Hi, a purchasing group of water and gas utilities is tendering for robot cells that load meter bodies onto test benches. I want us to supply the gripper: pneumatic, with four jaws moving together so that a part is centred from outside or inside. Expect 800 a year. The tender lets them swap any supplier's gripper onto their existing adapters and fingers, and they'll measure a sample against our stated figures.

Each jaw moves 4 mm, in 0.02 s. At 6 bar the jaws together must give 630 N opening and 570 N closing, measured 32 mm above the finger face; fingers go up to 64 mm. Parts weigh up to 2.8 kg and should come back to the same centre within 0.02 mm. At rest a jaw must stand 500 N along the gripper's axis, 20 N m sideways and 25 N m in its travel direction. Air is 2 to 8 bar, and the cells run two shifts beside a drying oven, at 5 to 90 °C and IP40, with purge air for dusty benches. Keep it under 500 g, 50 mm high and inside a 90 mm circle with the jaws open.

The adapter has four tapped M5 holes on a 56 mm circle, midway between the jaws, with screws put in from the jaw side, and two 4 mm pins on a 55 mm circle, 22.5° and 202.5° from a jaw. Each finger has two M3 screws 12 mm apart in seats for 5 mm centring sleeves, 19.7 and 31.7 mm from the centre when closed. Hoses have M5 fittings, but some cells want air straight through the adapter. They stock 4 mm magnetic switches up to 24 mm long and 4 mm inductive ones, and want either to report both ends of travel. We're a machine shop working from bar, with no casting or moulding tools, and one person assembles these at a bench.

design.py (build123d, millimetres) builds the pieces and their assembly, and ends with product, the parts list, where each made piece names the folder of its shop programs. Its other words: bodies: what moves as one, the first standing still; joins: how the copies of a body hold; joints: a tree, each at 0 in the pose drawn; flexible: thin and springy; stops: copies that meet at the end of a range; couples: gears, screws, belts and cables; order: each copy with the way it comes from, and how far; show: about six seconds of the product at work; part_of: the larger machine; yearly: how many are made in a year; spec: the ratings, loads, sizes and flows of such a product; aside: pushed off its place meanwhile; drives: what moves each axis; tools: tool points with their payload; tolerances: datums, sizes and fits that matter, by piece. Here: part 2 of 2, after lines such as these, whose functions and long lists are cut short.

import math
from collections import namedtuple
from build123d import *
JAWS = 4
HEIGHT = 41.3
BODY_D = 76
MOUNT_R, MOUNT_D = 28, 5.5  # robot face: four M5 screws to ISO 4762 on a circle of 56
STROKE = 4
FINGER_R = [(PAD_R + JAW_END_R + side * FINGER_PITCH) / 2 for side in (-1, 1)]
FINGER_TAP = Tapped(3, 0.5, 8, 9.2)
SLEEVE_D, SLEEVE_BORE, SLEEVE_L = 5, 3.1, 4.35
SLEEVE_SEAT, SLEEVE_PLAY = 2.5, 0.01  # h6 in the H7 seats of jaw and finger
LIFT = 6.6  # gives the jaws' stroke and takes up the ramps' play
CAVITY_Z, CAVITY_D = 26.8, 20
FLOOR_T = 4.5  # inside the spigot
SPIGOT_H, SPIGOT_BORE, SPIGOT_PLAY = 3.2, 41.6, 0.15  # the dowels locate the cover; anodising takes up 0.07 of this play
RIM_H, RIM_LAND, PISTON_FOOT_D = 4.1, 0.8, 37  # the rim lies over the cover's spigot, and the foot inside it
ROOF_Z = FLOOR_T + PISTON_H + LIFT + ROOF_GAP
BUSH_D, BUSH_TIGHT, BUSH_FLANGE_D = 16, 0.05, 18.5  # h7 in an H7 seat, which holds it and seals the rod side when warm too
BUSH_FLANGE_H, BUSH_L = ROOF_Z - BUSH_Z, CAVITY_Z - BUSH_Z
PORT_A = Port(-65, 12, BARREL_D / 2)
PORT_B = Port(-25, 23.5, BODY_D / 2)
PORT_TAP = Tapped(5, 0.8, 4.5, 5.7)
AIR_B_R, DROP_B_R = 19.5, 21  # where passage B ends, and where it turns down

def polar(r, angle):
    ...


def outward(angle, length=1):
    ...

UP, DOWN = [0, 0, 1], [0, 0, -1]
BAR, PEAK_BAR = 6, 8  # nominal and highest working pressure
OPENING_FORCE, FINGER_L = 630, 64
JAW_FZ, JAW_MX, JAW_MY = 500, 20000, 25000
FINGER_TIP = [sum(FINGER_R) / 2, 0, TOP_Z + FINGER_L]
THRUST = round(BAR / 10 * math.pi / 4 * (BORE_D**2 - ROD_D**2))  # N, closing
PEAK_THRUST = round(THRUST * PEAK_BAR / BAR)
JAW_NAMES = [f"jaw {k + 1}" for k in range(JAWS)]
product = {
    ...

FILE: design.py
    "show": [
        {"move": {"piston": LIFT}, "seconds": 1.5},
        {"move": {"piston": 0}, "seconds": 1.5},
        {"move": {"piston": LIFT}, "seconds": 1.5},
        {"move": {"piston": 0}, "seconds": 1.5},
    ],
    "tolerances": {
        "Rod bush": {"features": [{"at": [(BUSH_D + BUSH_TIGHT) / 2, 0, (BUSH_FLANGE_H + BUSH_L) / 2], "size": "h7", "ra": 0.8}]},
        "Housing": {"features": [{"at": [BUSH_D / 2, 0, (ROOF_Z + CAVITY_Z) / 2], "size": "H7", "ra": 0.8}]},
    },
    "spec": {
        "size": [BODY_D, BODY_D, HEIGHT + SLEEVE_L - SLEEVE_SEAT],
        "grams": 500,
        "ip": 40,
        "celsius": [5, 90],
        "mates": [["Housing-1", f"M{PORT_TAP.d}"], ["Base jaw-1", f"M{FINGER_TAP.d}"], ["Bottom cover-1", f"PCD {2 * MOUNT_R}"]],
        "work": [{"drive": "piston", "by": "fluid", "out": name, "travel": STROKE, "newtons": OPENING_FORCE / JAWS, "rated": THRUST} for name in JAW_NAMES],
        "loads": [
            *[{"in": copy, "bar": PEAK_BAR} for copy in ("Housing-1", "Bottom cover-1")],
            {"on": "Base jaw-1", "newtons": JAW_FZ, "way": UP, "at": [sum(FINGER_R) / 2, 0, HEIGHT]},
            {"on": "Base jaw-1", "newtons": round(JAW_MX / FINGER_L), "way": outward(90), "at": FINGER_TIP},
            {"on": "Base jaw-1", "newtons": round(JAW_MY / FINGER_L + OPENING_FORCE / JAWS), "way": outward(0), "at": FINGER_TIP},
            {"joint": "piston", "newtons": PEAK_THRUST},
        ],
        "flows": [
            {"of": "air", "bar": PEAK_BAR, "in": [*polar(PORT_A.r - 2, PORT_A.angle), PORT_A.z], "out": [*polar((PISTON_FOOT_D + SPIGOT_BORE) / 4, PORT_A.angle), FLOOR_T + 1], "bore": 1.5},
            {"of": "air", "bar": PEAK_BAR, "in": [*polar(PORT_B.r - 2, PORT_B.angle), PORT_B.z], "out": [*polar(DROP_B_R, PORT_B.angle), ROOF_Z - 2], "bore": 2},
        ],
    },
}
